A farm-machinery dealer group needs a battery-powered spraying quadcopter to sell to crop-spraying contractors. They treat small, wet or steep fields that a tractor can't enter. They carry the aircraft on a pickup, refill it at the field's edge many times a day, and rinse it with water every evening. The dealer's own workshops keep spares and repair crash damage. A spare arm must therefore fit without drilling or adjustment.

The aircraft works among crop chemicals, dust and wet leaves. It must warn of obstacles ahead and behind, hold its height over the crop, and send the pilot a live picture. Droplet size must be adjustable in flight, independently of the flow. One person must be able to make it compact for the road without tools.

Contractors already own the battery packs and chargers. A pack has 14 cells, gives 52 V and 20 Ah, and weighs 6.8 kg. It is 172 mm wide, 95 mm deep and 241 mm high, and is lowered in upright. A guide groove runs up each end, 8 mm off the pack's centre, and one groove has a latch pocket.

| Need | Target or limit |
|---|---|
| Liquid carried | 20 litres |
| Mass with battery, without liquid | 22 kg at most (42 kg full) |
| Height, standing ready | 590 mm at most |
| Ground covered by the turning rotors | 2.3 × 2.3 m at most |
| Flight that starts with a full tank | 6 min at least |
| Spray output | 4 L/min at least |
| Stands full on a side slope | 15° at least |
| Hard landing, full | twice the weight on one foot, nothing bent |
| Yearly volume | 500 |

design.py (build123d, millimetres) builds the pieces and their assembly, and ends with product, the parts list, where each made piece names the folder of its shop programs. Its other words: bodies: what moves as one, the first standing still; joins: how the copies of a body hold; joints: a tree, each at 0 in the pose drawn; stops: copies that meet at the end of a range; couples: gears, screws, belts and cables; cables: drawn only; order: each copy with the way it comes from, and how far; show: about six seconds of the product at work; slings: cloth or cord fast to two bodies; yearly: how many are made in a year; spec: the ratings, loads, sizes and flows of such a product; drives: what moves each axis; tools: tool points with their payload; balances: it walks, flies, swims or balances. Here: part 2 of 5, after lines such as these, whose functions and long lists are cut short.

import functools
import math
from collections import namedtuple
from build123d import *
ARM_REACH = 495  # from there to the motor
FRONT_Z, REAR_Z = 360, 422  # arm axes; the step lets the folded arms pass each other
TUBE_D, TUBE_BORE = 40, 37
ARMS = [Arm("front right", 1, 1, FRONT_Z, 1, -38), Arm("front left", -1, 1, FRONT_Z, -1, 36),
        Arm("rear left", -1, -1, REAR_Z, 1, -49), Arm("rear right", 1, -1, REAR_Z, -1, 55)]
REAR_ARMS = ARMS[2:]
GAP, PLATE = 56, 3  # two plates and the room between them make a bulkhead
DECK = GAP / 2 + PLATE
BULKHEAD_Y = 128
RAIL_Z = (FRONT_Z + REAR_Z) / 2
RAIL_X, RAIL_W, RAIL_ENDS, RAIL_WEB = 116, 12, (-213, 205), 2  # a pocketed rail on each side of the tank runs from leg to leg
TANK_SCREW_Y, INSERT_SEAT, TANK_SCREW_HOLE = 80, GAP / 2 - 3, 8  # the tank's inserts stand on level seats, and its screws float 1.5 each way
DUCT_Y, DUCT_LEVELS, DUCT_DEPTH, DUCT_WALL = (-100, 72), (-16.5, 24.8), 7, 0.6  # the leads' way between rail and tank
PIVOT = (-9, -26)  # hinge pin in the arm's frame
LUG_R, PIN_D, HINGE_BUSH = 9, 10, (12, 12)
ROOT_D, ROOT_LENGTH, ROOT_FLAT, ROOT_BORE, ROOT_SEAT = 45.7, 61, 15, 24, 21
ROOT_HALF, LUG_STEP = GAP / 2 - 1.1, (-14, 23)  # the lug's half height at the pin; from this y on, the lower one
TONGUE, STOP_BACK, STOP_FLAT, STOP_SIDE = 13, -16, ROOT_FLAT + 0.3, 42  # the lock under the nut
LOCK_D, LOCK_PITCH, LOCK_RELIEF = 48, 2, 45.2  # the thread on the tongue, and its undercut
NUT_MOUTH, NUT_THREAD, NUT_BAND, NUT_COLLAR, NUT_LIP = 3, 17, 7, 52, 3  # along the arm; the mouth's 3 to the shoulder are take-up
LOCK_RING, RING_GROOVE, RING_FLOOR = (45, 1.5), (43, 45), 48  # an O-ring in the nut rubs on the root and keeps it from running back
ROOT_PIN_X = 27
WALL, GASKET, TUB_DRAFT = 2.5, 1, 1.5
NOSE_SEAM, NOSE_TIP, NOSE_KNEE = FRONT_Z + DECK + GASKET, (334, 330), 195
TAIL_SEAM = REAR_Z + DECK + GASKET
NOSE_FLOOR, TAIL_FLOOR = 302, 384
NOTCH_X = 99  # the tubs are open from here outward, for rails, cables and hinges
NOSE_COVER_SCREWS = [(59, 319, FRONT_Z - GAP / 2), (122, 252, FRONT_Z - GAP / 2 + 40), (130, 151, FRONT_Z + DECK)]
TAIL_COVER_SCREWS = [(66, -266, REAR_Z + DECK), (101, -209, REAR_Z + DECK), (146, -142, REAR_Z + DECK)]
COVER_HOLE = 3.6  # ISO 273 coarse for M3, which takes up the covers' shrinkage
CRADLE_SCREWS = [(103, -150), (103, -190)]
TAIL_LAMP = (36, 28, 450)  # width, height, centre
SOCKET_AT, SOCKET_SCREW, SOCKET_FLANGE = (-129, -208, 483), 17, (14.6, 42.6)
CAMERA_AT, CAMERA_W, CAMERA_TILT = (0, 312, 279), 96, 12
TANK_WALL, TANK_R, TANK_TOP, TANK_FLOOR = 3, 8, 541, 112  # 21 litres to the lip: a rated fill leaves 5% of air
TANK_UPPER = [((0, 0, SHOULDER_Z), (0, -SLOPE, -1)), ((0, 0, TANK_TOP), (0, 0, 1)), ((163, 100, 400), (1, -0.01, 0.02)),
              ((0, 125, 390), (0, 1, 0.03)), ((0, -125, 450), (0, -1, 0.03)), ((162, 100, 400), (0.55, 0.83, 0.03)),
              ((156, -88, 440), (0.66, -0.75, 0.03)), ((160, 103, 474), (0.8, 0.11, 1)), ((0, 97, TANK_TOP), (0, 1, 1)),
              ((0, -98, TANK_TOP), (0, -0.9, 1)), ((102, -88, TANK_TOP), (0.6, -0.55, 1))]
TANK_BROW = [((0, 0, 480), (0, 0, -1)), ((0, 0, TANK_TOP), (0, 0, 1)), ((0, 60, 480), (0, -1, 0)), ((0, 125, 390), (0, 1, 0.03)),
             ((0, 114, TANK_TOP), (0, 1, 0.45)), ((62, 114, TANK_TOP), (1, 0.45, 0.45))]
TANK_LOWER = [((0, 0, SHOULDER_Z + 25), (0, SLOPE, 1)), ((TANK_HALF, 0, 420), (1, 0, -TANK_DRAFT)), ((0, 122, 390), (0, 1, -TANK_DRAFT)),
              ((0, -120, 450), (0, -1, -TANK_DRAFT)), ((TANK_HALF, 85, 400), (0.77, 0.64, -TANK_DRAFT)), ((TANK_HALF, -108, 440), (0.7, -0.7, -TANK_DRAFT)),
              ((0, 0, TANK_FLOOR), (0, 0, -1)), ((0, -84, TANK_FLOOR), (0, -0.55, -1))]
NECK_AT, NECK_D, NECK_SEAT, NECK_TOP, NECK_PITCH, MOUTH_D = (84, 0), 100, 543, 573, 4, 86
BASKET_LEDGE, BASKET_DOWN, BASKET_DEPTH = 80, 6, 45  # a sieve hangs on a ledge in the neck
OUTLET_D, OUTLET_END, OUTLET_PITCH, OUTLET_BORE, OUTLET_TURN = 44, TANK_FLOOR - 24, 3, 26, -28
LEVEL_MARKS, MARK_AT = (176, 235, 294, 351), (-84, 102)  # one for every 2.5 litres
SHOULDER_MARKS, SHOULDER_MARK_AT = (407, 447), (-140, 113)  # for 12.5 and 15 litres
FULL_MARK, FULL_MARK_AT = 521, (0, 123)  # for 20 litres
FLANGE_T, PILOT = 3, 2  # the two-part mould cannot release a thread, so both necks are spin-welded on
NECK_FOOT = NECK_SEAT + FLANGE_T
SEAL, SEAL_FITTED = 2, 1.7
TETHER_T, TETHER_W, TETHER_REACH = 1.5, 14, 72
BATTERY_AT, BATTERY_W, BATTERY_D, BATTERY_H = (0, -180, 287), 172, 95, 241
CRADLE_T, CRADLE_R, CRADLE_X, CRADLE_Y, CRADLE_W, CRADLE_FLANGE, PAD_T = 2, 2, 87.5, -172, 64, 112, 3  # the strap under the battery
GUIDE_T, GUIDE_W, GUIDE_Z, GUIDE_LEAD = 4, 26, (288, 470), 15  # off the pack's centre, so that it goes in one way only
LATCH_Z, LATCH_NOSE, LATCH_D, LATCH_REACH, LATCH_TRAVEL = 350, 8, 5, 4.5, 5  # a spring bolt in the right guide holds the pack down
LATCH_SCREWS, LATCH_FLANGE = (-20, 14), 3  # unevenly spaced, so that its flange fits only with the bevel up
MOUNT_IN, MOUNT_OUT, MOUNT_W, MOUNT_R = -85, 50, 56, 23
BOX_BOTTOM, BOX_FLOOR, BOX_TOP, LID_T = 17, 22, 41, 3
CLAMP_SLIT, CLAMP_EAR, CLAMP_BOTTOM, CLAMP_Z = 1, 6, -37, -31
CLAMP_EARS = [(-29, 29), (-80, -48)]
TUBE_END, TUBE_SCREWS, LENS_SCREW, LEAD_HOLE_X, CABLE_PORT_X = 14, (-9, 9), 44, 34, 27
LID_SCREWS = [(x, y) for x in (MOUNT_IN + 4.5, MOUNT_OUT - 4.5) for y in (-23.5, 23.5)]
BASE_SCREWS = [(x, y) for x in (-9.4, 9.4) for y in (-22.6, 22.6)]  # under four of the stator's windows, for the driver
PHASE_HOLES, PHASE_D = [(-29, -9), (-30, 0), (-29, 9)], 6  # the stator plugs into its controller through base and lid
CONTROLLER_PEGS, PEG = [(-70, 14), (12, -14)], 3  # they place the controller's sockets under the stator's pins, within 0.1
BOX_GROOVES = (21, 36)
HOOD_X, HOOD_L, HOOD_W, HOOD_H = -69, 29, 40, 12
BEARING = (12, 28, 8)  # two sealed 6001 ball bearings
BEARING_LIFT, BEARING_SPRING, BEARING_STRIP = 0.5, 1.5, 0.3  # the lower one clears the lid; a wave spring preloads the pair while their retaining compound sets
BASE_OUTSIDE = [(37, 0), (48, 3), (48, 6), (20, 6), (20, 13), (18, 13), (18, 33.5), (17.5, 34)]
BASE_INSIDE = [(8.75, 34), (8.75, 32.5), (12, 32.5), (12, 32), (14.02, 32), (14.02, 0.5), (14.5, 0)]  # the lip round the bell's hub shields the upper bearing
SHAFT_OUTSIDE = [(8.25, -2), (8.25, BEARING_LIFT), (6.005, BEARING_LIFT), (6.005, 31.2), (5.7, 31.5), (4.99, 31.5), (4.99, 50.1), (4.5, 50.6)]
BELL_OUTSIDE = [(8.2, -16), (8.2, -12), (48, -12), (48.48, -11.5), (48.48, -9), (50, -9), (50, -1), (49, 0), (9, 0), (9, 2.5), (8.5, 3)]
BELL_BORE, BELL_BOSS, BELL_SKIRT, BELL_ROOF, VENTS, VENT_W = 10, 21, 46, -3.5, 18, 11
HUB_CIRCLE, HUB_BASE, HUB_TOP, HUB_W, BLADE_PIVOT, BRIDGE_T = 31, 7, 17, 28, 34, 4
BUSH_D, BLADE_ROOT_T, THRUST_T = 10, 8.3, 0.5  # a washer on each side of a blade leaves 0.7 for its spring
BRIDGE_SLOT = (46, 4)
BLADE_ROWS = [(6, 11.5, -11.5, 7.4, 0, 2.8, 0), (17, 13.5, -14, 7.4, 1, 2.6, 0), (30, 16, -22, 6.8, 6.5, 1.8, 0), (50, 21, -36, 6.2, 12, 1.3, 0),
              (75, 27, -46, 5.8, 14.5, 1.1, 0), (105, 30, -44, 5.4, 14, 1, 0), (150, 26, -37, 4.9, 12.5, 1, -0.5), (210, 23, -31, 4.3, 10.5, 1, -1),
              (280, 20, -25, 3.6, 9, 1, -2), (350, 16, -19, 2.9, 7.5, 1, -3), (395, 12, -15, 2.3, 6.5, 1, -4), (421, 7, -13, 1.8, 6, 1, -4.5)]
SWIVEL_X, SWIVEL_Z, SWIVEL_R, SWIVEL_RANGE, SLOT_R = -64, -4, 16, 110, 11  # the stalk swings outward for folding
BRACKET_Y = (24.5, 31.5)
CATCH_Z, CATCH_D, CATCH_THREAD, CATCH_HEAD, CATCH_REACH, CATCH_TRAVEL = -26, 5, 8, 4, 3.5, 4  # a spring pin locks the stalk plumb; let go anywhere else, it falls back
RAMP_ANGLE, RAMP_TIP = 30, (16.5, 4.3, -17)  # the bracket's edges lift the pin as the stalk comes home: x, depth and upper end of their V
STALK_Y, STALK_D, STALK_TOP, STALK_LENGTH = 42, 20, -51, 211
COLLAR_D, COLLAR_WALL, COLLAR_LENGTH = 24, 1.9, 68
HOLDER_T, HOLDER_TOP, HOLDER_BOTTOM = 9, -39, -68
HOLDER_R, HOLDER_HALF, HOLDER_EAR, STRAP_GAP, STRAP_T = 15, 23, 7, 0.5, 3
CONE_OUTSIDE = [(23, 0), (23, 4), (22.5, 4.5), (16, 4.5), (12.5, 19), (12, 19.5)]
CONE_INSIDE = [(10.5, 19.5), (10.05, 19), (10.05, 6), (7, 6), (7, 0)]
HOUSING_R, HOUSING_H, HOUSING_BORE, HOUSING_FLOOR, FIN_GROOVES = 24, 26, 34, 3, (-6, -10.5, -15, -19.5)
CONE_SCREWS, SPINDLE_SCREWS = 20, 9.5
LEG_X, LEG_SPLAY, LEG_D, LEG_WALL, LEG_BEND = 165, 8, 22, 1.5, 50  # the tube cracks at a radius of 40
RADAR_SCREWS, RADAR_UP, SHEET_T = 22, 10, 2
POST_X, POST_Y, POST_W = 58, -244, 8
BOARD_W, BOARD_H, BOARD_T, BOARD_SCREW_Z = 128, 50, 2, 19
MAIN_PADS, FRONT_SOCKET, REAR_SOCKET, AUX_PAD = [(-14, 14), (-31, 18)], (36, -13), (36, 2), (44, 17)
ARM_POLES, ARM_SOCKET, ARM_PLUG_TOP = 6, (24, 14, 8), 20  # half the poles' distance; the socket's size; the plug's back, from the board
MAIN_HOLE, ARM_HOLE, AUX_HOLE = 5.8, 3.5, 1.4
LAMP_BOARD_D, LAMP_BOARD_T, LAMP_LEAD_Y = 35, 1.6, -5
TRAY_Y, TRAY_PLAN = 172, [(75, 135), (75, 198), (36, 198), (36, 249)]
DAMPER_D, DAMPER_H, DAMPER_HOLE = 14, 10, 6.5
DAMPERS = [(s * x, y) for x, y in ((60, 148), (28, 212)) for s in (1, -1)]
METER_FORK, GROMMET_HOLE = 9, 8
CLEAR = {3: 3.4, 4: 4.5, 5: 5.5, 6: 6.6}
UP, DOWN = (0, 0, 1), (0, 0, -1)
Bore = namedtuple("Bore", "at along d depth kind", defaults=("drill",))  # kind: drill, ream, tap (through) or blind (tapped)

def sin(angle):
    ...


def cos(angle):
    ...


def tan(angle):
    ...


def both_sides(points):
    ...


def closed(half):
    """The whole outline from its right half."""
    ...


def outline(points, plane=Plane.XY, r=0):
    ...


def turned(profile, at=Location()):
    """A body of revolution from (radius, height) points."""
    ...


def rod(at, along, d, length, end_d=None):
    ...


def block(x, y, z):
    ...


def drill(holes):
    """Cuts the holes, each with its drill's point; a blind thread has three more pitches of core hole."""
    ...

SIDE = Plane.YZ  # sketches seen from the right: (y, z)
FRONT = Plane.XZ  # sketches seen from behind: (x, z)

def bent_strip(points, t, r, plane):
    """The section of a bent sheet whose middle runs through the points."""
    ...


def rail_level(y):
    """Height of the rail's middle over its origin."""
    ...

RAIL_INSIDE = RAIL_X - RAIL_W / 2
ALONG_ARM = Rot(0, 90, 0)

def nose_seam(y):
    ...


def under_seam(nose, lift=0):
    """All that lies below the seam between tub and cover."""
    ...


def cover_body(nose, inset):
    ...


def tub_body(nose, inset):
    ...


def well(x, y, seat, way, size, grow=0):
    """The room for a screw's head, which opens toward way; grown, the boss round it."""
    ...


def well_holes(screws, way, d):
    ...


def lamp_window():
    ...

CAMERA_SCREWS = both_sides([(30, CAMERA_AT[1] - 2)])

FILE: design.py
def cover(nose, screws):
    """Its walls are rounded into the roof and into each other; the corners of the nose's ears stay sharp."""
    with BuildPart() as part:
        add(cover_body(nose, 0) - under_seam(nose))
        edges = part.faces().filter_by(lambda f: abs(f.normal_at().Z) < 0.15).edges().filter_by(lambda e: (e @ 0.5).Z > (nose_seam((e @ 0.5).Y) if nose else TAIL_SEAM) + 0.1)
        fillet(edges.filter_by(lambda e: not (nose and abs((e % 0.5).Z) > 0.95 and (e @ 0.5).Y < NOSE_KNEE + 1)), WALL)
        add(cover_body(nose, WALL), mode=Mode.SUBTRACT)
        add([well(*w, 1, 3, 1.8) & cover_body(nose, WALL / 2) for w in screws])
        add([*(well(*w, 1, 3) for w in screws), *well_holes(screws, 1, COVER_HOLE)], mode=Mode.SUBTRACT)
    return part.part


def make_nose_cover():
    return cover(True, both_sides(NOSE_COVER_SCREWS))


def socket_pad(inset):
    x, y, z = SOCKET_AT
    with BuildPart() as part:
        with BuildSketch(Plane.XY.offset(z - inset)):
            with Locations((x, y)):
                RectangleRounded(20 - 2 * inset, 48 - 2 * inset, 7 - inset)
        extrude(amount=-16, taper=-3)
    return part.part


def make_tail_cover():
    """It lifts off over the power socket, which stands on the frame."""
    with BuildPart() as part:
        add(cover(False, both_sides(TAIL_COVER_SCREWS)))
        add(socket_pad(0) - cover_body(False, WALL / 2))
        add([socket_pad(2.2), lamp_window()], mode=Mode.SUBTRACT)
        with BuildSketch(Plane.XY.offset(SOCKET_AT[2] + 1)):
            with Locations(SOCKET_AT[:2]):
                RectangleRounded(SOCKET_FLANGE[0] + 0.8, SOCKET_FLANGE[1] + 0.8, 4.8)
        extrude(amount=-4, mode=Mode.SUBTRACT)
    return part.part


def seam_gasket(nose):
    """Foam strip under a cover's rim, squeezed by a third. The nose's is a closed ring; the tail holds only the potted board and sealed plugs"""
    with BuildPart() as part:
        add((tub_body(nose, 0.3) & under_seam(nose, GASKET / 2)) - under_seam(nose, -GASKET))
        add(tub_body(nose, WALL - 0.3), mode=Mode.SUBTRACT)
        if not nose:
            add([block((-200, 200), (-NOSE_KNEE - 2, 0), (300, 500)), block((-120, 120), (-240, -100), (300, 500)), block((-200, TAIL_LAMP[0] / 2 + 0.5), (-300, -100), (300, 500))], mode=Mode.SUBTRACT)
    return part.part


SPONGE_T, LEAD_SEAL_Y, SIDE_SEAL_Y = 8, BULKHEAD_Y + 0.5, NOSE_KNEE + 1  # sponge, drawn squeezed, shuts the nose's rear corners on both sides of each rail
RAIL_LANE = RAIL_INSIDE - DUCT_DEPTH / 2
NOSE_LEADS = {1: [(5, -3), (5, 3), (3, 10), (3, 16), (4, 22)], -1: [(5, -3), (5, 3), (3, 10), (3, 22)]}  # beside each rail: diameter and level


def lead_seal(side):
    """Between the tub's rear wall and a rail, notched for the leads."""
    with BuildPart() as part:
        with BuildSketch(FRONT.offset(-LEAD_SEAL_Y)):
            add(outline([(side * x, FRONT_Z + z) for x, z in ((NOTCH_X - 2, -GAP / 2), (RAIL_INSIDE, -GAP / 2), (RAIL_INSIDE, GAP / 2), (NOTCH_X - 3, GAP / 2))]))
            for d, level in NOSE_LEADS[side]:
                with Locations((side * RAIL_INSIDE, FRONT_Z + level)):
                    SlotCenterToCenter(DUCT_DEPTH, d, mode=Mode.SUBTRACT)
        extrude(amount=SPONGE_T / 2, both=True)
    return part.part


def side_seal():
    """Between a rail and the tub's side wall; origin on the rail's outer face."""
    with BuildPart() as part:
        extrude(outline([(0, -GAP / 2), (19, -GAP / 2), (20.5, GAP / 2), (0, GAP / 2)], FRONT), SPONGE_T / 2, both=True)
    return part.part


# ================================================================ tank
def faceted(facets, inset):
    """A convex body with rounded edges, from the facets of its right half."""
    with BuildPart() as part:
        add(block((-200, 200), (-200, 200), (50, 600)))
        for at, way in facets:
            for s in (1, -1) if way[0] else (1,):
                plane = Plane((s * at[0], *at[1:]), z_dir=(s * way[0], *way[1:]))
                split(bisect_by=plane.offset(-TANK_R), keep=Keep.BOTTOM)
        offset(amount=TANK_R - inset, kind=Kind.ARC)
    return part.part


TANK_INSERTS = [(s * RAIL_X, y, RAIL_Z + rail_level(y) + INSERT_SEAT) for s in (1, -1) for y in (TANK_SCREW_Y, -TANK_SCREW_Y)]
INSERT_AF, INSERT_L, INSERT_GROOVE = 10, 14, (6.5, 11, 7.5)  # hexagon, length, and the groove that the wall is moulded into: from, to, diameter
TANK_HOLES = [Bore((*NECK_AT, NECK_SEAT), DOWN, MOUTH_D + 2 * PILOT, TANK_WALL + 2), Bore((0, 0, TANK_FLOOR), UP, OUTLET_BORE + 2 * PILOT, TANK_WALL + 2)]


def insert_room(inset):
    """What an insert takes up in the tank's wall; grown by the wall, the thimble that forms over it."""
    low, high, d = INSERT_GROOVE
    with BuildPart() as part:
        for z0, z1 in ((0, low), (high, INSERT_L)):
            with BuildSketch(Plane.XY.offset(z0 - inset)):
                RegularPolygon(INSERT_AF / 2, 6, major_radius=False, rotation=30)
                if inset:
                    offset(amount=inset, kind=Kind.ARC)
            collar = extrude(amount=z1 - z0 + 2 * inset, mode=Mode.PRIVATE)
            ends = collar.edges().group_by(Axis.Z)
            add(collar.fillet(inset - 0.3, ends[0] + ends[-1]) if inset else collar)
        add(rod((0, 0, low), UP, d + 2 * inset, high - low))
    return part.part


def neck_boss(inset):
    with BuildPart() as part:
        add(rod((*NECK_AT, 470), UP, NECK_D + 48 - 2 * inset, NECK_SEAT - inset - 470, NECK_D + 18 - 2 * inset))
        fillet(part.edges().group_by(Axis.Z)[-1], 5 - inset)
    return part.part


@functools.cache
def tank_body(inset):
    upper, lower, boss = faceted(TANK_UPPER, inset), faceted(TANK_LOWER, inset), neck_boss(inset)
    with BuildPart() as part:
        add([upper, lower])
        fillet(new_edges(upper, lower, combined=part.part), 3 + inset)
        add([boss, faceted(TANK_BROW, inset)])
        add([insert_room(inset).moved(Pos(p)) for p in TANK_INSERTS], mode=Mode.SUBTRACT)
    return part.part


def level_marks():
    groove = outline([(-1.5, 0.2), (0, -0.4), (1.5, 0.2)], SIDE.offset(-7))
    marks = []
    for (at, way), place, heights in ((TANK_LOWER[4], MARK_AT, LEVEL_MARKS), (TANK_UPPER[5], SHOULDER_MARK_AT, SHOULDER_MARKS), (TANK_BROW[4], FULL_MARK_AT, [FULL_MARK])):
        facet = Plane((-at[0], *at[1:]), (way[1], way[0], 0), (-way[0], *way[1:]))
        places = [facet.to_local_coords(Vector(*place, z)) for z in heights]
        marks += [Solid.extrude(groove, (14, 0, 0)).moved(facet.location * Pos(p.X, p.Y)) for p in places]
    return marks


def make_tank():
    with BuildPart() as part:
        add(tank_body(0))
        add(level_marks(), mode=Mode.SUBTRACT)
        add(tank_body(TANK_WALL), mode=Mode.SUBTRACT)
        drill(TANK_HOLES)
    return part.part


def neck_outside(d, bore, length, pitch):
    """Pilot, weld flange and thread; heights from the tank's skin."""
    r, root, pilot = d / 2, d / 2 - 0.75 * pitch, bore / 2 + PILOT - 0.05
    return [(pilot - 0.5, -TANK_WALL), (pilot, 0.5 - TANK_WALL), (pilot, 0), (r + 4, 0), (r + 4, FLANGE_T), (r, FLANGE_T), (r, length - 0.75 * pitch), (root, length)]


NECK_OUTSIDE = neck_outside(NECK_D, MOUTH_D, NECK_TOP - NECK_SEAT, NECK_PITCH)
NECK_INSIDE = [(d / 2, z - NECK_SEAT) for d, z in ((MOUTH_D, NECK_TOP), (MOUTH_D, NECK_TOP - BASKET_DOWN), (BASKET_LEDGE, NECK_TOP - BASKET_DOWN), (BASKET_LEDGE, NECK_SEAT - TANK_WALL))]
SPIGOT_OUTSIDE = neck_outside(OUTLET_D, OUTLET_BORE, TANK_FLOOR - OUTLET_END, OUTLET_PITCH)
TETHER_GROOVE = (FLANGE_T, FLANGE_T + 3, NECK_D - 4)


def make_filler_neck():
    """The tether's ring stays in the groove under the thread, the basket on the ledge inside."""
    low, high, d = TETHER_GROOVE
    with BuildPart() as part:
        revolve(outline(NECK_OUTSIDE + NECK_INSIDE, FRONT), Axis.Z)
        add(turned([(d / 2, low), (NECK_D, low), (NECK_D, high), (d / 2, high)]), mode=Mode.SUBTRACT)
    return part.part


def make_outlet_spigot():
    with BuildPart() as part:
        revolve(outline([(OUTLET_BORE / 2, -TANK_WALL), *SPIGOT_OUTSIDE, (OUTLET_BORE / 2, SPIGOT_OUTSIDE[-1][1])], FRONT), Axis.Z)
    return part.part


CAP_SKIRT, CAP_TOP, VENT_D = 25, SEAL_FITTED + WALL, 10


def grip_ribs(radius, z0, z1, count, width, height):
    """Ribs up a round wall, drafted toward z1."""
    def section(z, less):
        return Wire.make_polygon([(radius - 1, -width / 2 + less, z), (radius + height - less, -width / 4 + less, z), (radius + height - less, width / 4 - less, z), (radius - 1, width / 2 - less, z)])
    rib = Solid.make_loft([section(z0, 0), section(z1, abs(z1 - z0) * tan(0.6))], ruled=True)
    return [rib.rotate(Axis.Z, 360 * k / count) for k in range(count)]


CAP_THREAD, CAP_BAND, CAP_SLOT = (-20, -6), (55.4, 58, -11), (28, 4)
CAP_SEAT, OUTLET_SEAT = NECK_D / 2 - 0.6 * NECK_PITCH, OUTLET_D / 2 - 0.6 * OUTLET_PITCH  # radii that hold the seals


def make_filler_cap():
    """Origin on the neck's lip; thread M100 x 4. A grip band with four lugs hangs round the threaded skirt, which has two slots."""
    r, (inner, outer, low) = NECK_D / 2, CAP_BAND
    with BuildPart() as part:
        revolve(outline([(VENT_D / 2, SEAL_FITTED), (CAP_SEAT - 0.04, SEAL_FITTED), (CAP_SEAT, 0), (r, 0), (r, CAP_THREAD[0]), (r + 0.1, CAP_THREAD[0]), (r + 0.2, -CAP_SKIRT), (r + 2.9, -CAP_SKIRT), (r + 3.2, SEAL_FITTED),
                         (inner, SEAL_FITTED), (inner + 0.2, low), (outer, low), (outer - 0.2, CAP_TOP - 1.4), (outer - 1, CAP_TOP - 0.6), (r + 1.6, CAP_TOP - 0.6), (r + 1, CAP_TOP),
                         (27, CAP_TOP), (26, CAP_TOP + 1), (VENT_D / 2, CAP_TOP + 1)], FRONT), Axis.Z)
        with BuildSketch(Plane.XY.offset(CAP_TOP - 1)):
            with PolarLocations(r - 1, 4, 45):
                SlotOverall(15, 3.4)
        extrude(amount=6, taper=4)
        add([rib.rotate(Axis.Z, 45) for rib in grip_ribs(outer, low, CAP_TOP - 2, 4, 4, 1)])
        with BuildSketch(FRONT):
            with Locations((0, -CAP_SKIRT)):
                RectangleRounded(CAP_SLOT[0], 2 * CAP_SLOT[1], 2)
        extrude(amount=outer, both=True, mode=Mode.SUBTRACT)
    return part.part


def flat_ring(bore, outside, t):
    with BuildPart() as part:
        with BuildSketch():
            Circle(outside / 2)
            Circle(bore / 2, mode=Mode.SUBTRACT)
        extrude(amount=t)
    return part.part


def make_cap_seal():
    return flat_ring(MOUTH_D + 1, 2 * CAP_SEAT + 0.8, SEAL)


def make_outlet_seal():
    return flat_ring(OUTLET_BORE + 2, 2 * OUTLET_SEAT, SEAL)


TETHER_RISE = NECK_TOP + CAP_TOP + 1 - NECK_FOOT


def tether_end(bore, outside, z):
    with BuildSketch(Plane.XY.offset(z)) as end:
        Circle(outside / 2)
        with Locations((TETHER_REACH / 2, 0)):
            Rectangle(TETHER_REACH, TETHER_W)
        Circle(bore / 2, mode=Mode.SUBTRACT)
    return end.sketch


TETHER_ENDS = ((TETHER_GROOVE[2] + 1, NECK_D + 12), (VENT_D + 0.8, 24))


def make_tether():
    """A ring under the cap, a loop, and an eye under the vent's button."""
    middle = (TETHER_RISE + TETHER_T) / 2
    with BuildPart() as part:
        for end, z in zip(TETHER_ENDS, (0, TETHER_RISE)):
            extrude(tether_end(*end, z), TETHER_T)
        with BuildSketch(FRONT):
            with Locations((TETHER_REACH, middle)):
                Circle(middle)
                Circle(middle - TETHER_T, mode=Mode.SUBTRACT)
                Rectangle(2 * middle, 4 * middle, align=(Align.MIN, Align.CENTER), mode=Mode.INTERSECT)
        extrude(amount=TETHER_W / 2, both=True)
    return part.part


OUTLET_SKIRT, OUTLET_THREAD, OUTLET_ROOF, FITTING_D = 16, 4.5, -SEAL_FITTED - 3, 12


def make_fitting_seal():
    return flat_ring(FITTING_D, 2 * FITTING_D, SEAL)


def make_outlet_cap():
    """Origin on the spigot's end; thread M44 x 3."""
    r = OUTLET_D / 2
    with BuildPart() as part:
        revolve(outline([(FITTING_D / 2 + 0.2, -SEAL_FITTED), (OUTLET_SEAT - 0.04, -SEAL_FITTED), (OUTLET_SEAT, 0), (r, 0), (r, OUTLET_SKIRT), (r + 3.2, OUTLET_SKIRT), (r + 2.8, OUTLET_ROOF + 1), (r + 1.8, OUTLET_ROOF), (FITTING_D / 2 + 0.2, OUTLET_ROOF)], FRONT), Axis.Z)
        add(grip_ribs(r + 3, OUTLET_SKIRT, OUTLET_ROOF + 2, 16, 4, 1.6))
    return part.part

# ================================================================ battery bay
CRADLE_FLOOR = BATTERY_AT[2] - PAD_T
CRADLE_SLOTS, CRADLE_SLOT = (-18, 0, 18), (307, 28, 8)  # places; height, length and width
GUIDE_SCREWS, LATCH_HOLE = [(CRADLE_Y, LATCH_Z + z) for z in LATCH_SCREWS], LATCH_NOSE + 0.4

CRADLE_LINE = closed([(-CRADLE_FLANGE, TAIL_FLOOR - CRADLE_T / 2), *((-CRADLE_X - CRADLE_T / 2, z - CRADLE_T / 2) for z in (TAIL_FLOOR, CRADLE_FLOOR))])


def make_battery_cradle():
    x, top = CRADLE_LINE[-2]
    with BuildPart() as part:
        extrude(bent_strip(CRADLE_LINE, CRADLE_T, CRADLE_R, FRONT.offset(-CRADLE_Y)), CRADLE_W / 2, both=True)
        with BuildSketch(SIDE):
            with Locations(*((CRADLE_Y + y, CRADLE_SLOT[0]) for y in CRADLE_SLOTS)):
                SlotOverall(*CRADLE_SLOT[1:], rotation=90)
            with Locations(*GUIDE_SCREWS):
                Circle(CLEAR[3] / 2)
            with Locations((CRADLE_Y, LATCH_Z)):
                Circle(LATCH_HOLE / 2)
        extrude(amount=x + 2, both=True, mode=Mode.SUBTRACT)
        add([rod((*p, top - 2), UP, CLEAR[3], 4) for p in both_sides(CRADLE_SCREWS)], mode=Mode.SUBTRACT)
    return part.part


GUIDE_HOLES = [*(Bore((0, z, GUIDE_T), DOWN, 3, GUIDE_T, "tap") for _, z in GUIDE_SCREWS), Bore((0, LATCH_Z, GUIDE_T), DOWN, LATCH_NOSE + 0.1, GUIDE_T)]
GUIDE_TIP, GUIDE_SLOT = (12, 1), (417, 62, 14)  # width and thickness at the top; height, length and width of the upper slot


def make_battery_guide(drilled=True):
    """Runs in the groove of the battery's end from the pad to above the deck; its top is pointed and ramped to lead the pack in. y is the height."""
    low, high = GUIDE_Z
    with BuildPart() as part:
        with BuildSketch():
            add(outline(closed([(GUIDE_W / 2, low), (GUIDE_W / 2, high - GUIDE_LEAD), (GUIDE_TIP[0] / 2, high)]), r=3))
            for z, length, width in (CRADLE_SLOT, GUIDE_SLOT):
                with Locations((0, z)):
                    SlotOverall(length, width, rotation=90, mode=Mode.SUBTRACT)
        extrude(amount=GUIDE_T)
        if drilled:
            extrude(outline([(high - GUIDE_LEAD, 0), (high, 0), (high, GUIDE_T - GUIDE_TIP[1])], SIDE), GUIDE_W, both=True, mode=Mode.SUBTRACT)
            drill(GUIDE_HOLES)
    return part.part


def make_battery_pad():
    with BuildPart() as part:
        with BuildSketch():
            RectangleRounded(160, CRADLE_W - 4, 6)
            RectangleRounded(110, CRADLE_W - 34, 6, mode=Mode.SUBTRACT)
        extrude(amount=PAD_T)
    return part.part


CAMERA_EAR, CAMERA_STRAP, CAMERA_TOP = 29, 18, NOSE_FLOOR - CAMERA_AT[2] - SHEET_T / 2
CAMERA_LINE = closed([(-CAMERA_W / 2 - SHEET_T / 2, z) for z in (CAMERA_TOP - CAMERA_EAR, CAMERA_TOP)])


def make_camera_bracket():
    """Origin on the camera's tilt axis."""
    x, top = CAMERA_LINE[2]
    with BuildPart() as part:
        extrude(bent_strip(CAMERA_LINE, SHEET_T, SHEET_T, FRONT), CAMERA_STRAP / 2, both=True)
        add([rod((-x - 2, 0, 0), (1, 0, 0), CLEAR[3], 2 * x + 4), *(rod((px, py - CAMERA_AT[1], top - 2), UP, CLEAR[3], 4) for px, py in CAMERA_SCREWS)], mode=Mode.SUBTRACT)
    return part.part


def make_tray():
    with BuildPart() as part:
        with BuildSketch():
            add(outline(closed(TRAY_PLAN), r=6))
            with Locations((-50, TRAY_Y + 4)):
                RectangleRounded(36, 32, 6, mode=Mode.SUBTRACT)
            with Locations(*DAMPERS):
                Circle(DAMPER_HOLE / 2, mode=Mode.SUBTRACT)
        extrude(amount=SHEET_T)
    return part.part


BOARD_HOLES = [(x, y) for x in (-POST_X, POST_X) for y in (3 - BOARD_SCREW_Z, BOARD_SCREW_Z - 3)]

ARM_SOCKETS = [(arm.sx * x, y) for arm in ARMS for x, y in [REAR_SOCKET if arm in REAR_ARMS else FRONT_SOCKET]]
ARM_PADS = [[(x + s * ARM_POLES, y) for s in (1, -1)] for x, y in ARM_SOCKETS]
AUX_PADS = [(AUX_PAD[0] + s * 2.5, AUX_PAD[1]) for s in (-1, 1)]


def make_power_board():
    with BuildPart() as part:
        with BuildSketch():
            Rectangle(BOARD_W, BOARD_H)
            for places, d in ((BOARD_HOLES, 3.2), (MAIN_PADS, MAIN_HOLE), (sum(ARM_PADS, []), ARM_HOLE), (AUX_PADS, AUX_HOLE)):
                with Locations(*places):
                    Circle(d / 2, mode=Mode.SUBTRACT)
        extrude(amount=BOARD_T)
    return part.part


def make_lamp_board():
    with BuildPart() as part:
        with BuildSketch():
            Circle(LAMP_BOARD_D / 2)
        extrude(amount=LAMP_BOARD_T)
    return part.part


# ================================================================ arm
ROOT_HOLES = [Bore((*PIVOT, ROOT_HALF), DOWN, HINGE_BUSH[0], 2 * ROOT_HALF, "ream"),
              *(Bore((ROOT_PIN_X, 0, way * ROOT_D / 2), (0, 0, -way), 3, 4, "tap") for way in (1, -1))]
ROOT_BACK = PIVOT[0] - LUG_R
ROOT_INSIDE = [(TUBE_D / 2 + 0.55, ROOT_LENGTH), (TUBE_D / 2 + 0.05, ROOT_LENGTH - 0.5), (TUBE_D / 2 + 0.05, ROOT_SEAT), (TUBE_BORE / 2 - 1, ROOT_SEAT), (ROOT_BORE / 2, TONGUE + 1), (ROOT_BORE / 2, ROOT_BACK)]
ROOT_OUTSIDE = [(ROOT_D / 2 - 0.5, ROOT_LENGTH), (ROOT_D / 2, ROOT_LENGTH - 0.5), (ROOT_D / 2, 0)]


def root_blank():
    """Hinge lug and square neck, with the flat that passes the tongue and the shoulder that meets its tip."""
    neck, (step, low) = ROOT_D / 2 + 1.5, LUG_STEP
    with BuildPart() as part:
        with BuildSketch() as plan:
            add(outline([(ROOT_BACK, PIVOT[1]), (PIVOT[0], PIVOT[1] - LUG_R), (0, PIVOT[1] - LUG_R), (0, -neck), (ROOT_LENGTH + 1, -neck), (ROOT_LENGTH + 1, neck),
                         (TONGUE, neck), (TONGUE, ROOT_FLAT), (PIVOT[0], ROOT_FLAT), (ROOT_BACK, ROOT_FLAT - 1.2)]))
            fillet(plan.vertices().filter_by(lambda v: abs(v.X) + abs(v.Y - PIVOT[1] + LUG_R) < 0.01), 4)
            with Locations(PIVOT):
                Circle(LUG_R)
        extrude(amount=ROOT_HALF, both=True)
        add([block((ROOT_BACK, TONGUE), (step, neck), sorted((way * low, way * ROOT_HALF))) for way in (1, -1)], mode=Mode.SUBTRACT)
    return part.part


def make_arm_root():
    """Carries the tube and turns on the hinge pin. The lock nut rides on its neck and pulls on its end."""
    with BuildPart() as part:
        add(root_blank())
        add(turned([*ROOT_OUTSIDE, (60, 0), (60, ROOT_LENGTH + 2), (0, ROOT_LENGTH + 2), (0, ROOT_LENGTH)], ALONG_ARM), mode=Mode.SUBTRACT)
        add(turned([(0, ROOT_LENGTH), *ROOT_INSIDE, (0, ROOT_BACK)], ALONG_ARM), mode=Mode.SUBTRACT)
        drill(ROOT_HOLES)
    return part.part


NUT_BORE, NUT_END = LOCK_D - 1.08 * LOCK_PITCH, ROOT_LENGTH + NUT_LIP  # the bore is the thread's core
NUT_INSIDE = [(NUT_BORE / 2, NUT_THREAD), (NUT_BORE / 2, ROOT_LENGTH), (TUBE_D / 2 + 0.3, ROOT_LENGTH), (TUBE_D / 2 + 0.3, NUT_END)]
NUT_OUTSIDE = [(24.2, NUT_END), (25, NUT_END - 0.8), (25.2, NUT_COLLAR), (25.7, NUT_COLLAR), (26.7, NUT_BAND), (27.5, NUT_BAND), (27.4, NUT_MOUTH)]


def make_lock_nut():
    """A union nut. 5 N m on it pull the root onto the tongue with 410 N, which shuts the hinge with 23 N m against the motor's 9; wear and swell only turn it further."""
    with BuildPart() as part:
        revolve(outline([(LOCK_D / 2, NUT_MOUTH), (LOCK_D / 2, NUT_THREAD), *NUT_INSIDE, *NUT_OUTSIDE], FRONT), Axis.Z)
        add(grip_ribs(26.2, NUT_BAND, NUT_COLLAR - 1, 18, 5, 2))
        add(rod((0, 0, RING_GROOVE[0]), UP, RING_FLOOR, RING_GROOVE[1] - RING_GROOVE[0]), mode=Mode.SUBTRACT)
    return part.part


PIN_GROOVE = (-DECK - 1.4, -DECK - 0.4, 7)
PIN_OUTSIDE = [(PIN_D / 2 - 0.6, -DECK - 3.5), (PIN_D / 2 - 0.015, -DECK - 2.9), (PIN_D / 2 - 0.015, DECK), (6.5, DECK), (6.5, DECK + 1.5)]


def make_hinge_pin():
    low, high, d = PIN_GROOVE
    with BuildPart() as part:
        revolve(outline([(0, PIN_OUTSIDE[0][1]), *PIN_OUTSIDE, (0, PIN_OUTSIDE[-1][1])], FRONT), Axis.Z)
        add(turned([(d / 2, low), (d, low), (d, high), (d / 2, high)]), mode=Mode.SUBTRACT)
    return part.part


def arm_tube():
    with BuildPart() as part:
        with BuildSketch(SIDE.offset(ROOT_SEAT)):
            Circle(TUBE_D / 2)
            Circle(TUBE_BORE / 2, mode=Mode.SUBTRACT)
        extrude(amount=ARM_REACH + TUBE_END - ROOT_SEAT)
        add([rod((ROOT_PIN_X, 0, -30), UP, 3.2, 60), *(rod((ARM_REACH + x, -30, 0), (0, 1, 0), 4.1, 60) for x in TUBE_SCREWS)], mode=Mode.SUBTRACT)
        chamfer([e for e in part.edges().filter_by(GeomType.CIRCLE) if abs(e.radius - TUBE_D / 2) < 0.01], 0.6)
    return part.part


def mount_section():
    """The clamp, before it is slit, under the controller's box."""
    with BuildSketch(SIDE) as section:
        Circle(MOUNT_R)
        with Locations((0, (BOX_BOTTOM + BOX_TOP) / 2)):
            Rectangle(MOUNT_W, BOX_TOP - BOX_BOTTOM)
        with Locations((0, CLAMP_BOTTOM / 2)):
            Rectangle(2 * CLAMP_EAR, -CLAMP_BOTTOM)
        with Locations(*both_sides([(MOUNT_W / 2, z) for z in BOX_GROOVES])):
            Rectangle(1.2, 1.5, mode=Mode.SUBTRACT)
        Circle(TUBE_D / 2, mode=Mode.SUBTRACT)
    return section.sketch


CLAMP_BOLTS, BRACKET_BOLTS = (-18, 18), (SWIVEL_X - 9, SWIVEL_X + 9)
MOUNT_TOP_HOLES = [*(Bore((x, y, BOX_TOP), DOWN, 3, 7, "blind") for x, y in LID_SCREWS), *(Bore((x, y, BOX_TOP), DOWN, 4, 9, "blind") for x, y in BASE_SCREWS)]
PEG_HOLES = [Bore((x, y, BOX_FLOOR), DOWN, PEG + 0.05, PEG + 0.5) for x, y in CONTROLLER_PEGS]
MOUNT_SIDE_HOLES = [*(Bore((x, -CLAMP_EAR, CLAMP_Z), (0, 1, 0), CLEAR[4], 2 * CLAMP_EAR) for x in CLAMP_BOLTS + BRACKET_BOLTS),
                    *(Bore((x, s * MOUNT_R, 0), (0, -s, 0), d, 5, "tap") for x, d in (*((x, 4) for x in TUBE_SCREWS), (LENS_SCREW, 3)) for s in (1, -1)),
                    Bore((LEAD_HOLE_X, 0, -MOUNT_R), UP, GROMMET_HOLE, 5.5)]


def mount_pocket():
    with BuildSketch(Plane.XY.offset(BOX_FLOOR)) as pocket:
        with Locations(((MOUNT_IN + MOUNT_OUT) / 2, 0)):
            Rectangle(MOUNT_OUT - MOUNT_IN - 5, MOUNT_W - 5)
        with Locations((0, MOUNT_W / 2), (0, -MOUNT_W / 2)):
            Rectangle(29, 19.5, mode=Mode.SUBTRACT)
        with Locations(*((x, math.copysign(MOUNT_W / 2, y)) for x in (MOUNT_IN, MOUNT_OUT) for y in (1, -1))):
            Rectangle(18, 19, mode=Mode.SUBTRACT)
        offset(amount=-4.2, kind=Kind.ARC)
        offset(amount=4.2, kind=Kind.ARC)
    return pocket.sketch


def make_motor_mount(drilled=True):
    with BuildPart() as part:
        extrude(mount_section().moved(Pos(MOUNT_IN, 0, 0)), MOUNT_OUT - MOUNT_IN)
        extrude(mount_pocket(), BOX_TOP, mode=Mode.SUBTRACT)
        with BuildSketch(Plane.XY.offset(BOX_FLOOR)):
            with Locations((CABLE_PORT_X, 0)):
                RectangleRounded(18, 24, 5)
        extrude(amount=-12, mode=Mode.SUBTRACT)
        ends = [MOUNT_IN, *(x for ear in sorted(CLAMP_EARS) for x in ear), MOUNT_OUT]
        add([block(ends[k:k + 2], (-8, 8), (CLAMP_BOTTOM, -MOUNT_R - 0.3)) for k in (0, 2, 4)], mode=Mode.SUBTRACT)
        add(block((MOUNT_IN, MOUNT_OUT), (-CLAMP_SLIT, CLAMP_SLIT), (CLAMP_BOTTOM, 0)), mode=Mode.SUBTRACT)
        drill(MOUNT_TOP_HOLES + PEG_HOLES + MOUNT_SIDE_HOLES if drilled else [])
    return part.part


def make_mount_lid():
    with BuildPart() as part:
        with BuildSketch():
            with Locations(((MOUNT_IN + MOUNT_OUT) / 2, 0)):
                RectangleRounded(MOUNT_OUT - MOUNT_IN, MOUNT_W, 2)
            with Locations((HOOD_X, 0)):
                RectangleRounded(HOOD_L - 7, HOOD_W - 7, 3, mode=Mode.SUBTRACT)
            for places, d in ((LID_SCREWS, CLEAR[3]), (BASE_SCREWS, CLEAR[4]), (PHASE_HOLES, PHASE_D + 0.6), ([(0, 0)], 20)):
                with Locations(*places):
                    Circle(d / 2, mode=Mode.SUBTRACT)
        extrude(amount=LID_T)
    return part.part


def hood_body(inset):
    with BuildPart() as part:
        with BuildSketch(Plane.XY.offset(-inset)):
            RectangleRounded(HOOD_L - 2 * inset, HOOD_W - 2 * inset, 4.5 - inset)
        extrude(amount=HOOD_H, taper=4)
        fillet(part.edges().group_by(Axis.Z)[-1], 2.8 - inset)
    return part.part


def make_hood():
    """Covers the controller's capacitors."""
    with BuildPart() as part:
        add(hood_body(0))
        add(hood_body(1.8), mode=Mode.SUBTRACT)
    return part.part


LENS_SPIGOT, LENS_LEDGE = 11, -2
LENS_INSIDE = [(17.9, -LENS_SPIGOT), (17.7, LENS_LEDGE), (16.4, LENS_LEDGE), (16, 9.5), (13.5, 12.5), (0, 13.5)]
LENS_HOLES = [Bore((0, s * 20, LENS_SCREW - MOUNT_OUT), (0, -s, 0), 3.2, 2.5) for s in (1, -1)]


def lens_chute(inset):
    with BuildPart() as part:
        with BuildSketch(Plane.XY.offset(-inset)):
            with Locations((28, 0)):
                RectangleRounded(17 - 2 * inset, 16 - 2 * inset, 4 - inset)
        extrude(amount=8, taper=4)
    return part.part


def make_lamp_lens(drilled=True):
    """z along the arm from the mount's end, x down."""
    with BuildPart() as part:
        revolve(outline([*LENS_INSIDE, (0, 15.5), (14.5, 14.5), (18.2, 10.5), (19, 2.2), (22.8, 2), (23, 0), (19.9, 0), (19.7, -LENS_SPIGOT)], FRONT), Axis.Z)
        rib = Solid.make_loft([outline([(18, -1, 0), (22.6, -0.9, 0), (22.6, 0.9, 0), (18, 1, 0)], Plane.XY.offset(1.5)).outer_wire(),
                               outline([(17.5, -0.8, 0), (20.5, -0.7, 0), (20.5, 0.7, 0), (17.5, 0.8, 0)], Plane.XY.offset(10)).outer_wire()], ruled=True)
        add([rib.rotate(Axis.Z, 36 * k) for k in range(1, 10)])
        add(lens_chute(0))
        add(lens_chute(1.8), mode=Mode.SUBTRACT)
        drill(LENS_HOLES if drilled else [])
    return part.part


BASE_HOLES = [*(Bore((x, y, 6), DOWN, CLEAR[4], 6) for x, y in BASE_SCREWS), *(Bore((x, y, 6), DOWN, PHASE_D + 0.1, 6) for x, y in PHASE_HOLES),
              *(Bore((38 * cos(a), 38 * sin(a), 6), DOWN, 12, 6) for a in (60, 90, 120, 240, 270, 300))]


def make_motor_base():
    with BuildPart() as part:
        revolve(outline(BASE_OUTSIDE + BASE_INSIDE, FRONT), Axis.Z)
        drill(BASE_HOLES)
    return part.part


BEARING_GAP = BASE_INSIDE[4][1] - BEARING_LIFT - 2 * BEARING[2]
SLEEVE = (24, BEARING[1] - 0.1, BEARING_GAP - BEARING_SPRING)


def make_bearing_sleeve():
    return flat_ring(*SLEEVE)


BEARING_SPACER = (BEARING[0] + 0.1, 16, BEARING_GAP)


def make_bearing_spacer():
    """Between the inner rings: neither pressing in nor the shaft's screw loads the balls."""
    return flat_ring(*BEARING_SPACER)


SHAFT_HOLE = Bore((0, 0, SHAFT_OUTSIDE[-1][1]), DOWN, 6, 14, "blind")


def make_motor_shaft():
    """Its screw clamps bell, inner rings and spacer against its head; its shoulder stays clear of the bell."""
    with BuildPart() as part:
        revolve(outline([(0, SHAFT_OUTSIDE[0][1]), *SHAFT_OUTSIDE, (0, SHAFT_OUTSIDE[-1][1])], FRONT), Axis.Z)
        drill([SHAFT_HOLE])
    return part.part


HUB_SCREWS = [(HUB_CIRCLE / 2 * cos(a), HUB_CIRCLE / 2 * sin(a)) for a in (45, 135, 225, 315)]
BELL_HOLES = [Bore((x, y, -12), UP, 4, 12, "tap") for x, y in HUB_SCREWS]


def make_motor_bell(drilled=True):
    """Origin on its top face. The vents round its rim pump the cooling air."""
    with BuildPart() as part:
        revolve(outline([(BELL_BORE / 2, BELL_OUTSIDE[0][1]), *BELL_OUTSIDE, (BELL_BORE / 2, BELL_OUTSIDE[-1][1])], FRONT), Axis.Z)
        with BuildSketch(Plane.XY.offset(BELL_ROOF)):
            Circle(BELL_SKIRT)
            Circle(BELL_BOSS, mode=Mode.SUBTRACT)
            with PolarLocations(BELL_SKIRT + 2, VENTS):
                Rectangle(10, VENT_W)
        extrude(amount=-10, mode=Mode.SUBTRACT)
        drill(BELL_HOLES if drilled else [])
    return part.part


HUB_HOLES = [*(Bore((x, y, HUB_BASE), DOWN, CLEAR[4], HUB_BASE) for x, y in HUB_SCREWS), *(Bore((s * BLADE_PIVOT, 0, HUB_BASE), DOWN, 6, HUB_BASE, "tap") for s in (1, -1)),
             Bore((0, 0, HUB_BASE), DOWN, 18.05, HUB_BASE, "ream")]
HUB_WALL = (15.8, BLADE_PIVOT - HUB_W / 2 - 0.3)


def make_propeller_hub(drilled=True):
    """Two cross walls carry the bridge and stop the folded blades."""
    with BuildPart() as part:
        with BuildSketch() as plan:
            SlotCenterToCenter(2 * BLADE_PIVOT, HUB_W)
            Circle(21.5)
            fillet(plan.vertices().filter_by(lambda v: abs(v.X) < 20 and abs(v.Y) > 1), 6)
        extrude(amount=HUB_BASE)
        add([block(sorted((s * HUB_WALL[0], s * HUB_WALL[1])), (-HUB_W / 2, HUB_W / 2), (HUB_BASE, HUB_TOP)) for s in (1, -1)])
        drill(HUB_HOLES if drilled else [])
    return part.part


def make_hub_bridge():
    with BuildPart() as part:
        with BuildSketch():
            SlotCenterToCenter(2 * BLADE_PIVOT, HUB_W - 2)
            with Locations((0, HUB_W / 2), (0, -HUB_W / 2)):
                RectangleRounded(31, 14, 3, mode=Mode.SUBTRACT)
            with Locations((BLADE_PIVOT, 0), (-BLADE_PIVOT, 0)):
                Circle(3.15, mode=Mode.SUBTRACT)
            SlotOverall(*BRIDGE_SLOT, mode=Mode.SUBTRACT)
        extrude(amount=BRIDGE_T)
    return part.part


PIVOT_BUSH = (6.1, BUSH_D, HUB_TOP - HUB_BASE)


def make_pivot_bush():
    """An M6 screw is drawn tight on it; a blade or a stalk turns round it."""
    return flat_ring(*PIVOT_BUSH)


AEROFOIL = [(0.015, 0.27, 0.08), (0.06, 0.55, 0.3), (0.18, 0.88, 0.7), (0.35, 1, 1), (0.6, 0.82, 0.92), (0.82, 0.43, 0.53), (1, 0, 0)]  # along the chord: thickness and camber


def blade_section(row, hand):
    """A solid cambered aerofoil with a round nose."""
    x, lead, trail, t, pitch, land, rise = row
    nose, tail = (Vector(x, hand * y, rise + y * tan(pitch)) for y in (lead, trail))
    camber = 0.03 * (nose - tail).length * min(pitch / 8, 1)
    upper, lower = ([nose + (tail - nose) * s + (0, 0, camber * c + side * (t * f + land * s * (1 - f)) / 2) for s, f, c in AEROFOIL] for side in (1, -1))
    steps = [math.sqrt(s) for s, _, _ in AEROFOIL]
    return Wire([Edge.make_spline([*upper[::-1], nose, *lower], parameters=[*(1 - s for s in steps[::-1]), 1, *(1 + s for s in steps)]), Edge.make_line(lower[-1], upper[-1])])


def blade(hand):
    """Hand 1 turns counter-clockwise. The blades come with the motors, in balanced pairs; the solid eye bears 66 MPa at 4000 rpm, under half its strength."""
    with BuildPart() as part:
        add([Solid.make_loft([blade_section(row, hand) for row in BLADE_ROWS]), rod((0, 0, -BLADE_ROOT_T / 2), UP, HUB_W, BLADE_ROOT_T)])
        add(rod((0, 0, -BLADE_ROOT_T / 2), UP, BUSH_D + 0.1, BLADE_ROOT_T), mode=Mode.SUBTRACT)
    return part.part


# ================================================================ stalk and atomizer
BRACKET_BOTTOM = CLAMP_BOTTOM - SWIVEL_Z
BRACKET_HOLES = [Bore((0, BRACKET_Y[1], 0), (0, -1, 0), 6, BRACKET_Y[1] - BRACKET_Y[0], "tap"), Bore((0, BRACKET_Y[1], CATCH_Z), (0, -1, 0), CATCH_D + 0.2, CATCH_REACH + 1),
                 *(Bore((x - SWIVEL_X, CLAMP_EAR, CLAMP_Z - SWIVEL_Z), (0, 1, 0), 4, 10, "blind") for x in BRACKET_BOLTS)]
STOP_PIN_D, SLOT_DEPTH = 5, 4


def round_top(y, bottom):
    with BuildSketch(FRONT.offset(-y)) as cheek:
        Circle(SWIVEL_R)
        with Locations((0, bottom / 2)):
            Rectangle(2 * SWIVEL_R, -bottom)
    return cheek.sketch


def catch_ramp(side):
    """A V along one edge of the bracket, with a round end."""
    x, depth, end = RAMP_TIP
    tip, r = (side * x, BRACKET_Y[1] - depth, end), (depth + 1) / tan(RAMP_ANGLE)
    vee = Solid.extrude(outline([(0, 0), (r, depth + 1), (-r, depth + 1)], Plane(tip)), (0, 0, BRACKET_BOTTOM - end - 1))
    return [vee, rod(tip, (0, 1, 0), 0, depth + 1, 2 * r)]


def make_swivel_bracket(drilled=True):
    """Bolted to the clamp's ears; origin on the swivel's axis, y outward. A second slot halves the load on the stop pins"""
    with BuildPart() as part:
        extrude(round_top(BRACKET_Y[1], BRACKET_BOTTOM), BRACKET_Y[1] - BRACKET_Y[0])
        add(block((-SWIVEL_R, SWIVEL_R), (CLAMP_EAR, BRACKET_Y[0]), (BRACKET_BOTTOM, BRACKET_BOTTOM + 12)))
        with BuildSketch(FRONT.offset(-BRACKET_Y[1])):
            for middle in (90, 270):
                SlotArc(Edge.make_circle(SLOT_R, start_angle=middle - SWIVEL_RANGE / 2, end_angle=middle + SWIVEL_RANGE / 2), STOP_PIN_D + 0.2)
        extrude(amount=SLOT_DEPTH, mode=Mode.SUBTRACT)
        if drilled:
            add(catch_ramp(1) + catch_ramp(-1), mode=Mode.SUBTRACT)
            drill(BRACKET_HOLES)
    return part.part


HOLDER_FACE, STALK_SCREW_Z, STALK_LEAD_Z = BRACKET_Y[1] + HOLDER_T, (STALK_TOP + HOLDER_BOTTOM) / 2, -45
STOP_PINS = {hand: [(s * hand * SLOT_R * sin(SWIVEL_RANGE / 2), s * SLOT_R * cos(SWIVEL_RANGE / 2)) for s in (1, -1)] for hand in (1, -1)}  # a pair of holes for each side's arm
CHEEK_HOLES = [Bore((0, BRACKET_Y[1], 0), (0, 1, 0), BUSH_D + 0.05, HOLDER_T, "ream"), Bore((0, BRACKET_Y[1], CATCH_Z), (0, 1, 0), CATCH_THREAD, HOLDER_T, "tap"),
               *(Bore((x, BRACKET_Y[1], z), (0, 1, 0), STOP_PIN_D, HOLDER_T, "ream") for pair in STOP_PINS.values() for x, z in pair)]
STRAP_SCREWS = both_sides([(HOLDER_HALF - 4.5, STALK_SCREW_Z + z) for z in (-4.5, 4.5)])
STRAP_HOLES = [Bore((x, STALK_Y - STRAP_GAP - STRAP_T, z), (0, 1, 0), CLEAR[3], STRAP_T) for x, z in STRAP_SCREWS]
EAR_HOLES = [Bore((x, STALK_Y, z), (0, 1, 0), 3, HOLDER_EAR, "tap") for x, z in STRAP_SCREWS]
STALK_SCREW = Bore((0, STALK_Y + HOLDER_R, STALK_SCREW_Z), (0, -1, 0), 4, HOLDER_R - STALK_D / 2, "tap")
LEAD_WAY = [Bore((0, STALK_Y, STALK_TOP), UP, 16, 5.5), Bore((-HOLDER_HALF, STALK_Y, STALK_LEAD_Z), (1, 0, 0), GROMMET_HOLE, 2 * HOLDER_HALF)]


def holder_section(z, back):
    """The round face and its two ears, from the plane y = back outward."""
    with BuildSketch(Plane.XY.offset(z)) as section:
        with Locations((0, STALK_Y)):
            Circle(HOLDER_R)
        with Locations((0, STALK_Y + HOLDER_EAR)):
            Rectangle(2 * HOLDER_HALF, 4 * HOLDER_R, align=(Align.CENTER, Align.MAX))
        fillet(section.vertices().filter_by(lambda v: abs(v.X) < HOLDER_R and v.Y > STALK_Y), 4.2)
        with Locations((0, back)):
            Rectangle(4 * HOLDER_HALF, 8 * HOLDER_R, align=(Align.CENTER, Align.MAX), mode=Mode.SUBTRACT)
    return section.sketch


def make_stalk_holder(drilled=True):
    """A cheek that turns on the bracket and carries the catch, and one half of the stalk's clamp."""
    with BuildPart() as part:
        extrude(round_top(HOLDER_FACE, HOLDER_TOP), HOLDER_T)
        extrude(holder_section(STALK_TOP, BRACKET_Y[1]), HOLDER_TOP - STALK_TOP)
        extrude(holder_section(HOLDER_BOTTOM, STALK_Y), STALK_TOP - HOLDER_BOTTOM)
        add(rod((0, STALK_Y, HOLDER_BOTTOM), UP, STALK_D, STALK_TOP - HOLDER_BOTTOM), mode=Mode.SUBTRACT)
        with BuildSketch(FRONT.offset(-HOLDER_FACE)):
            with Locations((0, HOLDER_TOP)):
                Rectangle(2 * SWIVEL_R + 12.4, 6.2, align=(Align.CENTER, Align.MIN))
            with Locations(*both_sides([(SWIVEL_R + 6.2, HOLDER_TOP + 6.2)])):
                Circle(6.2, mode=Mode.SUBTRACT)
        extrude(amount=HOLDER_T)
        drill([*CHEEK_HOLES, *EAR_HOLES, STALK_SCREW, *LEAD_WAY] if drilled else [])
    return part.part


def make_stalk_clamp(drilled=True):
    """The clamp's other half, in the holder's frame."""
    with BuildPart() as part:
        with BuildSketch(Plane.XY.offset(HOLDER_BOTTOM)) as section:
            with Locations((0, STALK_Y)):
                Circle(STALK_D / 2 + 2.5)
                Rectangle(2 * HOLDER_HALF, 2 * (STRAP_GAP + STRAP_T))
            fillet(section.vertices().filter_by(lambda v: abs(v.X) < HOLDER_R and v.Y < STALK_Y - STRAP_GAP), 3.2)
            with Locations((0, STALK_Y)):
                Circle(STALK_D / 2, mode=Mode.SUBTRACT)
            with Locations((0, STALK_Y - STRAP_GAP)):
                Rectangle(4 * HOLDER_HALF, STALK_D, align=(Align.CENTER, Align.MIN), mode=Mode.SUBTRACT)
        extrude(amount=STALK_TOP - HOLDER_BOTTOM - 0.2)
        drill(STRAP_HOLES if drilled else [])
    return part.part


COLLAR_HOLE = Bore((-COLLAR_D / 2, 0, 6 - COLLAR_LENGTH), (1, 0, 0), 3, COLLAR_WALL, "tap")
STALK_HOLES = [Bore((0, STALK_D / 2, STALK_SCREW_Z - STALK_TOP), (0, -1, 0), 4.2, 4), Bore((-STALK_D / 2, 0, HOLDER_BOTTOM + COLLAR_HOLE.at[2] - STALK_TOP), (1, 0, 0), 3.2, 4)]  # a screw pins the stalk, another its sleeve


def make_stalk_sleeve():
    with BuildPart() as part:
        with BuildSketch():
            Circle(COLLAR_D / 2)
            Circle(COLLAR_D / 2 - COLLAR_WALL, mode=Mode.SUBTRACT)
        extrude(amount=-COLLAR_LENGTH)
        drill([COLLAR_HOLE])
    return part.part


def make_stalk():
    with BuildPart() as part:
        with BuildSketch():
            Circle(STALK_D / 2)
            Circle(STALK_D / 2 - LEG_WALL, mode=Mode.SUBTRACT)
        extrude(amount=-STALK_LENGTH)
        drill(STALK_HOLES)
    return part.part


def ring_of(radius, start=45):
    return [(radius * cos(start + 90 * k), radius * sin(start + 90 * k)) for k in range(4)]


CONE_HOLES = [Bore((x, y, CONE_OUTSIDE[3][1]), DOWN, CLEAR[3], CONE_OUTSIDE[3][1]) for x, y in ring_of(CONE_SCREWS)]


def make_atomizer_cap():
    with BuildPart() as part:
        revolve(outline(CONE_OUTSIDE + CONE_INSIDE, FRONT), Axis.Z)
        drill(CONE_HOLES)
    return part.part


HOUSING_OUTSIDE = [(HOUSING_R - 0.5, -HOUSING_H), (HOUSING_R, 0.5 - HOUSING_H), (HOUSING_R, -0.5), (HOUSING_R - 0.5, 0)]
HOUSING_INSIDE = [(HOUSING_BORE / 2 + 0.5, 0), (HOUSING_BORE / 2, -0.5), (HOUSING_BORE / 2, HOUSING_FLOOR - HOUSING_H), (6, HOUSING_FLOOR - HOUSING_H), (6, -HOUSING_H)]
HOUSING_HOLES = [*(Bore((x, y, 0), DOWN, 3, 7, "blind") for x, y in ring_of(CONE_SCREWS)), *(Bore((x, y, -HOUSING_H), UP, CLEAR[3], HOUSING_FLOOR) for x, y in ring_of(SPINDLE_SCREWS))]
FIN_GROOVE = (2, 1.5)


def make_atomizer_housing():
    w, depth = FIN_GROOVE
    with BuildPart() as part:
        revolve(outline(HOUSING_OUTSIDE + HOUSING_INSIDE, FRONT), Axis.Z)
        add([turned([(HOUSING_R - depth, z - w), (HOUSING_R + 1, z - w), (HOUSING_R + 1, z), (HOUSING_R - depth, z)]) for z in FIN_GROOVES], mode=Mode.SUBTRACT)
        drill(HOUSING_HOLES)
    return part.part


SPLASH_INSIDE = [(43.2, -29), (36.8, -19), (20.2, -19), (19.6, -2), (5, -2)]
INLET_Z = -11
SPLASH_HOLES = [Bore((22.5, 0, INLET_Z), (-1, 0, 0), 6.2, 3.5)]

def make_splash_cover(drilled=True):
    """Origin under the housing."""
    with BuildPart() as part:
        revolve(outline([*SPLASH_INSIDE, (5, 0), (20.6, 0), (21.6, -1), (22.2, -17), (38, -17), (45.5, -28.5), (45.5, -29)], FRONT), Axis.Z)
        add([rod((x, y, -3), UP, CLEAR[3], 4) for x, y in ring_of(SPINDLE_SCREWS)], mode=Mode.SUBTRACT)
        drill(SPLASH_HOLES if drilled else [])
    return part.part


DISC_Z, DISC_R, SPINDLE_D, SPINDLE_FLAT = -33.5, 38, 5, 2


def make_disc():
    """Vanes lead the liquid from the hub to the rim; the bore has a flat for the spindle"""
    with BuildPart() as part:
        revolve(outline([(1.7, 0), (DISC_R - 0.1, 0), (DISC_R, 1.2), (14, 2), (4.9, 2.4), (4.6, 12), (1.7, 12)], FRONT), Axis.Z)
        with BuildSketch(Plane.XY.offset(1)):
            with PolarLocations(25, 24):
                Rectangle(24, 1.2)
        extrude(amount=2.6)
        for z, play in ((2.4, 0), (12.4, 0.1)):
            with BuildSketch(Plane.XY.offset(z)):
                Circle(SPINDLE_D / 2 + play)
                with Locations((SPINDLE_FLAT + play + 1, 0)):
                    Rectangle(2, SPINDLE_D, mode=Mode.SUBTRACT)
        loft(mode=Mode.SUBTRACT)
    return part.part


# ================================================================ bought parts
def hex_socket(af, z):
    return Solid.extrude(outline([(af / 1.732 * cos(60 * k), af / 1.732 * sin(60 * k)) for k in range(6)], Plane.XY.offset(z)), (0, 0, 10))


@functools.cache
def cap_screw(d, length):
    head, key = {3: (5.5, 2.5), 4: (7, 3), 5: (8.5, 4), 6: (10, 5)}[d]
    return turned([(0, -length), (0.39 * d, -length), (d / 2, 0.12 * d - length), (d / 2, 0), (head / 2, 0), (head / 2, 0.9 * d), (head / 2 - 0.1 * d, d), (0, d)]) - hex_socket(key, 0.45 * d)


@functools.cache
def button_screw(d, length):
    head, key = {3: (5.7, 2), 4: (7.6, 2.5), 5: (9.5, 3), 6: (10.5, 4)}[d]
    dome = [(head / 2, 0.08 * d), (0.45 * head, 0.22 * d), (0.24 * head, 0.55 * d)]
    return turned([(0, -length), (0.39 * d, -length), (d / 2, 0.12 * d - length), (d / 2, 0), (head / 2, 0), *dome, (0, 0.55 * d)]) - hex_socket(key, 0.2 * d)


def set_screw(d, length):
    return turned([(0, -length), (0.39 * d, -length), (d / 2, 0.12 * d - length), (d / 2, 0), (0, 0)]) - hex_socket(d / 2, -length / 2)


def hexagon(af, height, bore):
    with BuildPart() as part:
        with BuildSketch():
            RegularPolygon(af / 2, 6, major_radius=False)
            Circle(bore / 2, mode=Mode.SUBTRACT)
        extrude(amount=height)
    return part.part


@functools.cache
def nyloc(d):
    af, high, top = {3: (5.5, 2.4, 4), 4: (7, 3.2, 5)}[d]
    return hexagon(af, high, d) + turned([(d / 2, high), (0.47 * af, high), (0.4 * af, top), (d / 2, top)])


def e_clip():
    return flat_ring(PIN_GROOVE[2], 14, 0.9) - Solid.extrude(outline([(0, -3), (8, -4), (8, 4), (0, 3)]), UP)


def hinge_bush():
    r, length = HINGE_BUSH[0] / 2 + 0.02, HINGE_BUSH[1]
    return turned([(PIN_D / 2 + 0.02, 1 - length), (r - 0.45, 1 - length), (r, 1.8 - length), (r, 0), (9, 0), (9, 1), (PIN_D / 2 + 0.5, 1), (PIN_D / 2 + 0.02, 0.5)])


def dowel(d, length):
    return turned([(0, 0), (d / 2 - 0.3, 0), (d / 2, 0.3), (d / 2, length - 0.3), (d / 2 - 0.3, length), (0, length)])


def lock_ring():
    return Solid.make_torus(sum(LOCK_RING) / 2, LOCK_RING[1] / 2)


def root_liner():
    """Bell-mouthed, so that the leads slide over no metal edge; origin on the root's back."""
    r = ROOT_BORE / 2
    return turned([(r + 1.1, 0), (r + 1.1, -0.8), (r + 0.3, -1.3), (r - 0.7, -0.9), (r - 1.2, 0.2), (r - 1.2, 11), (r - 0.4, 12), (r, 11.5), (r, 0)])
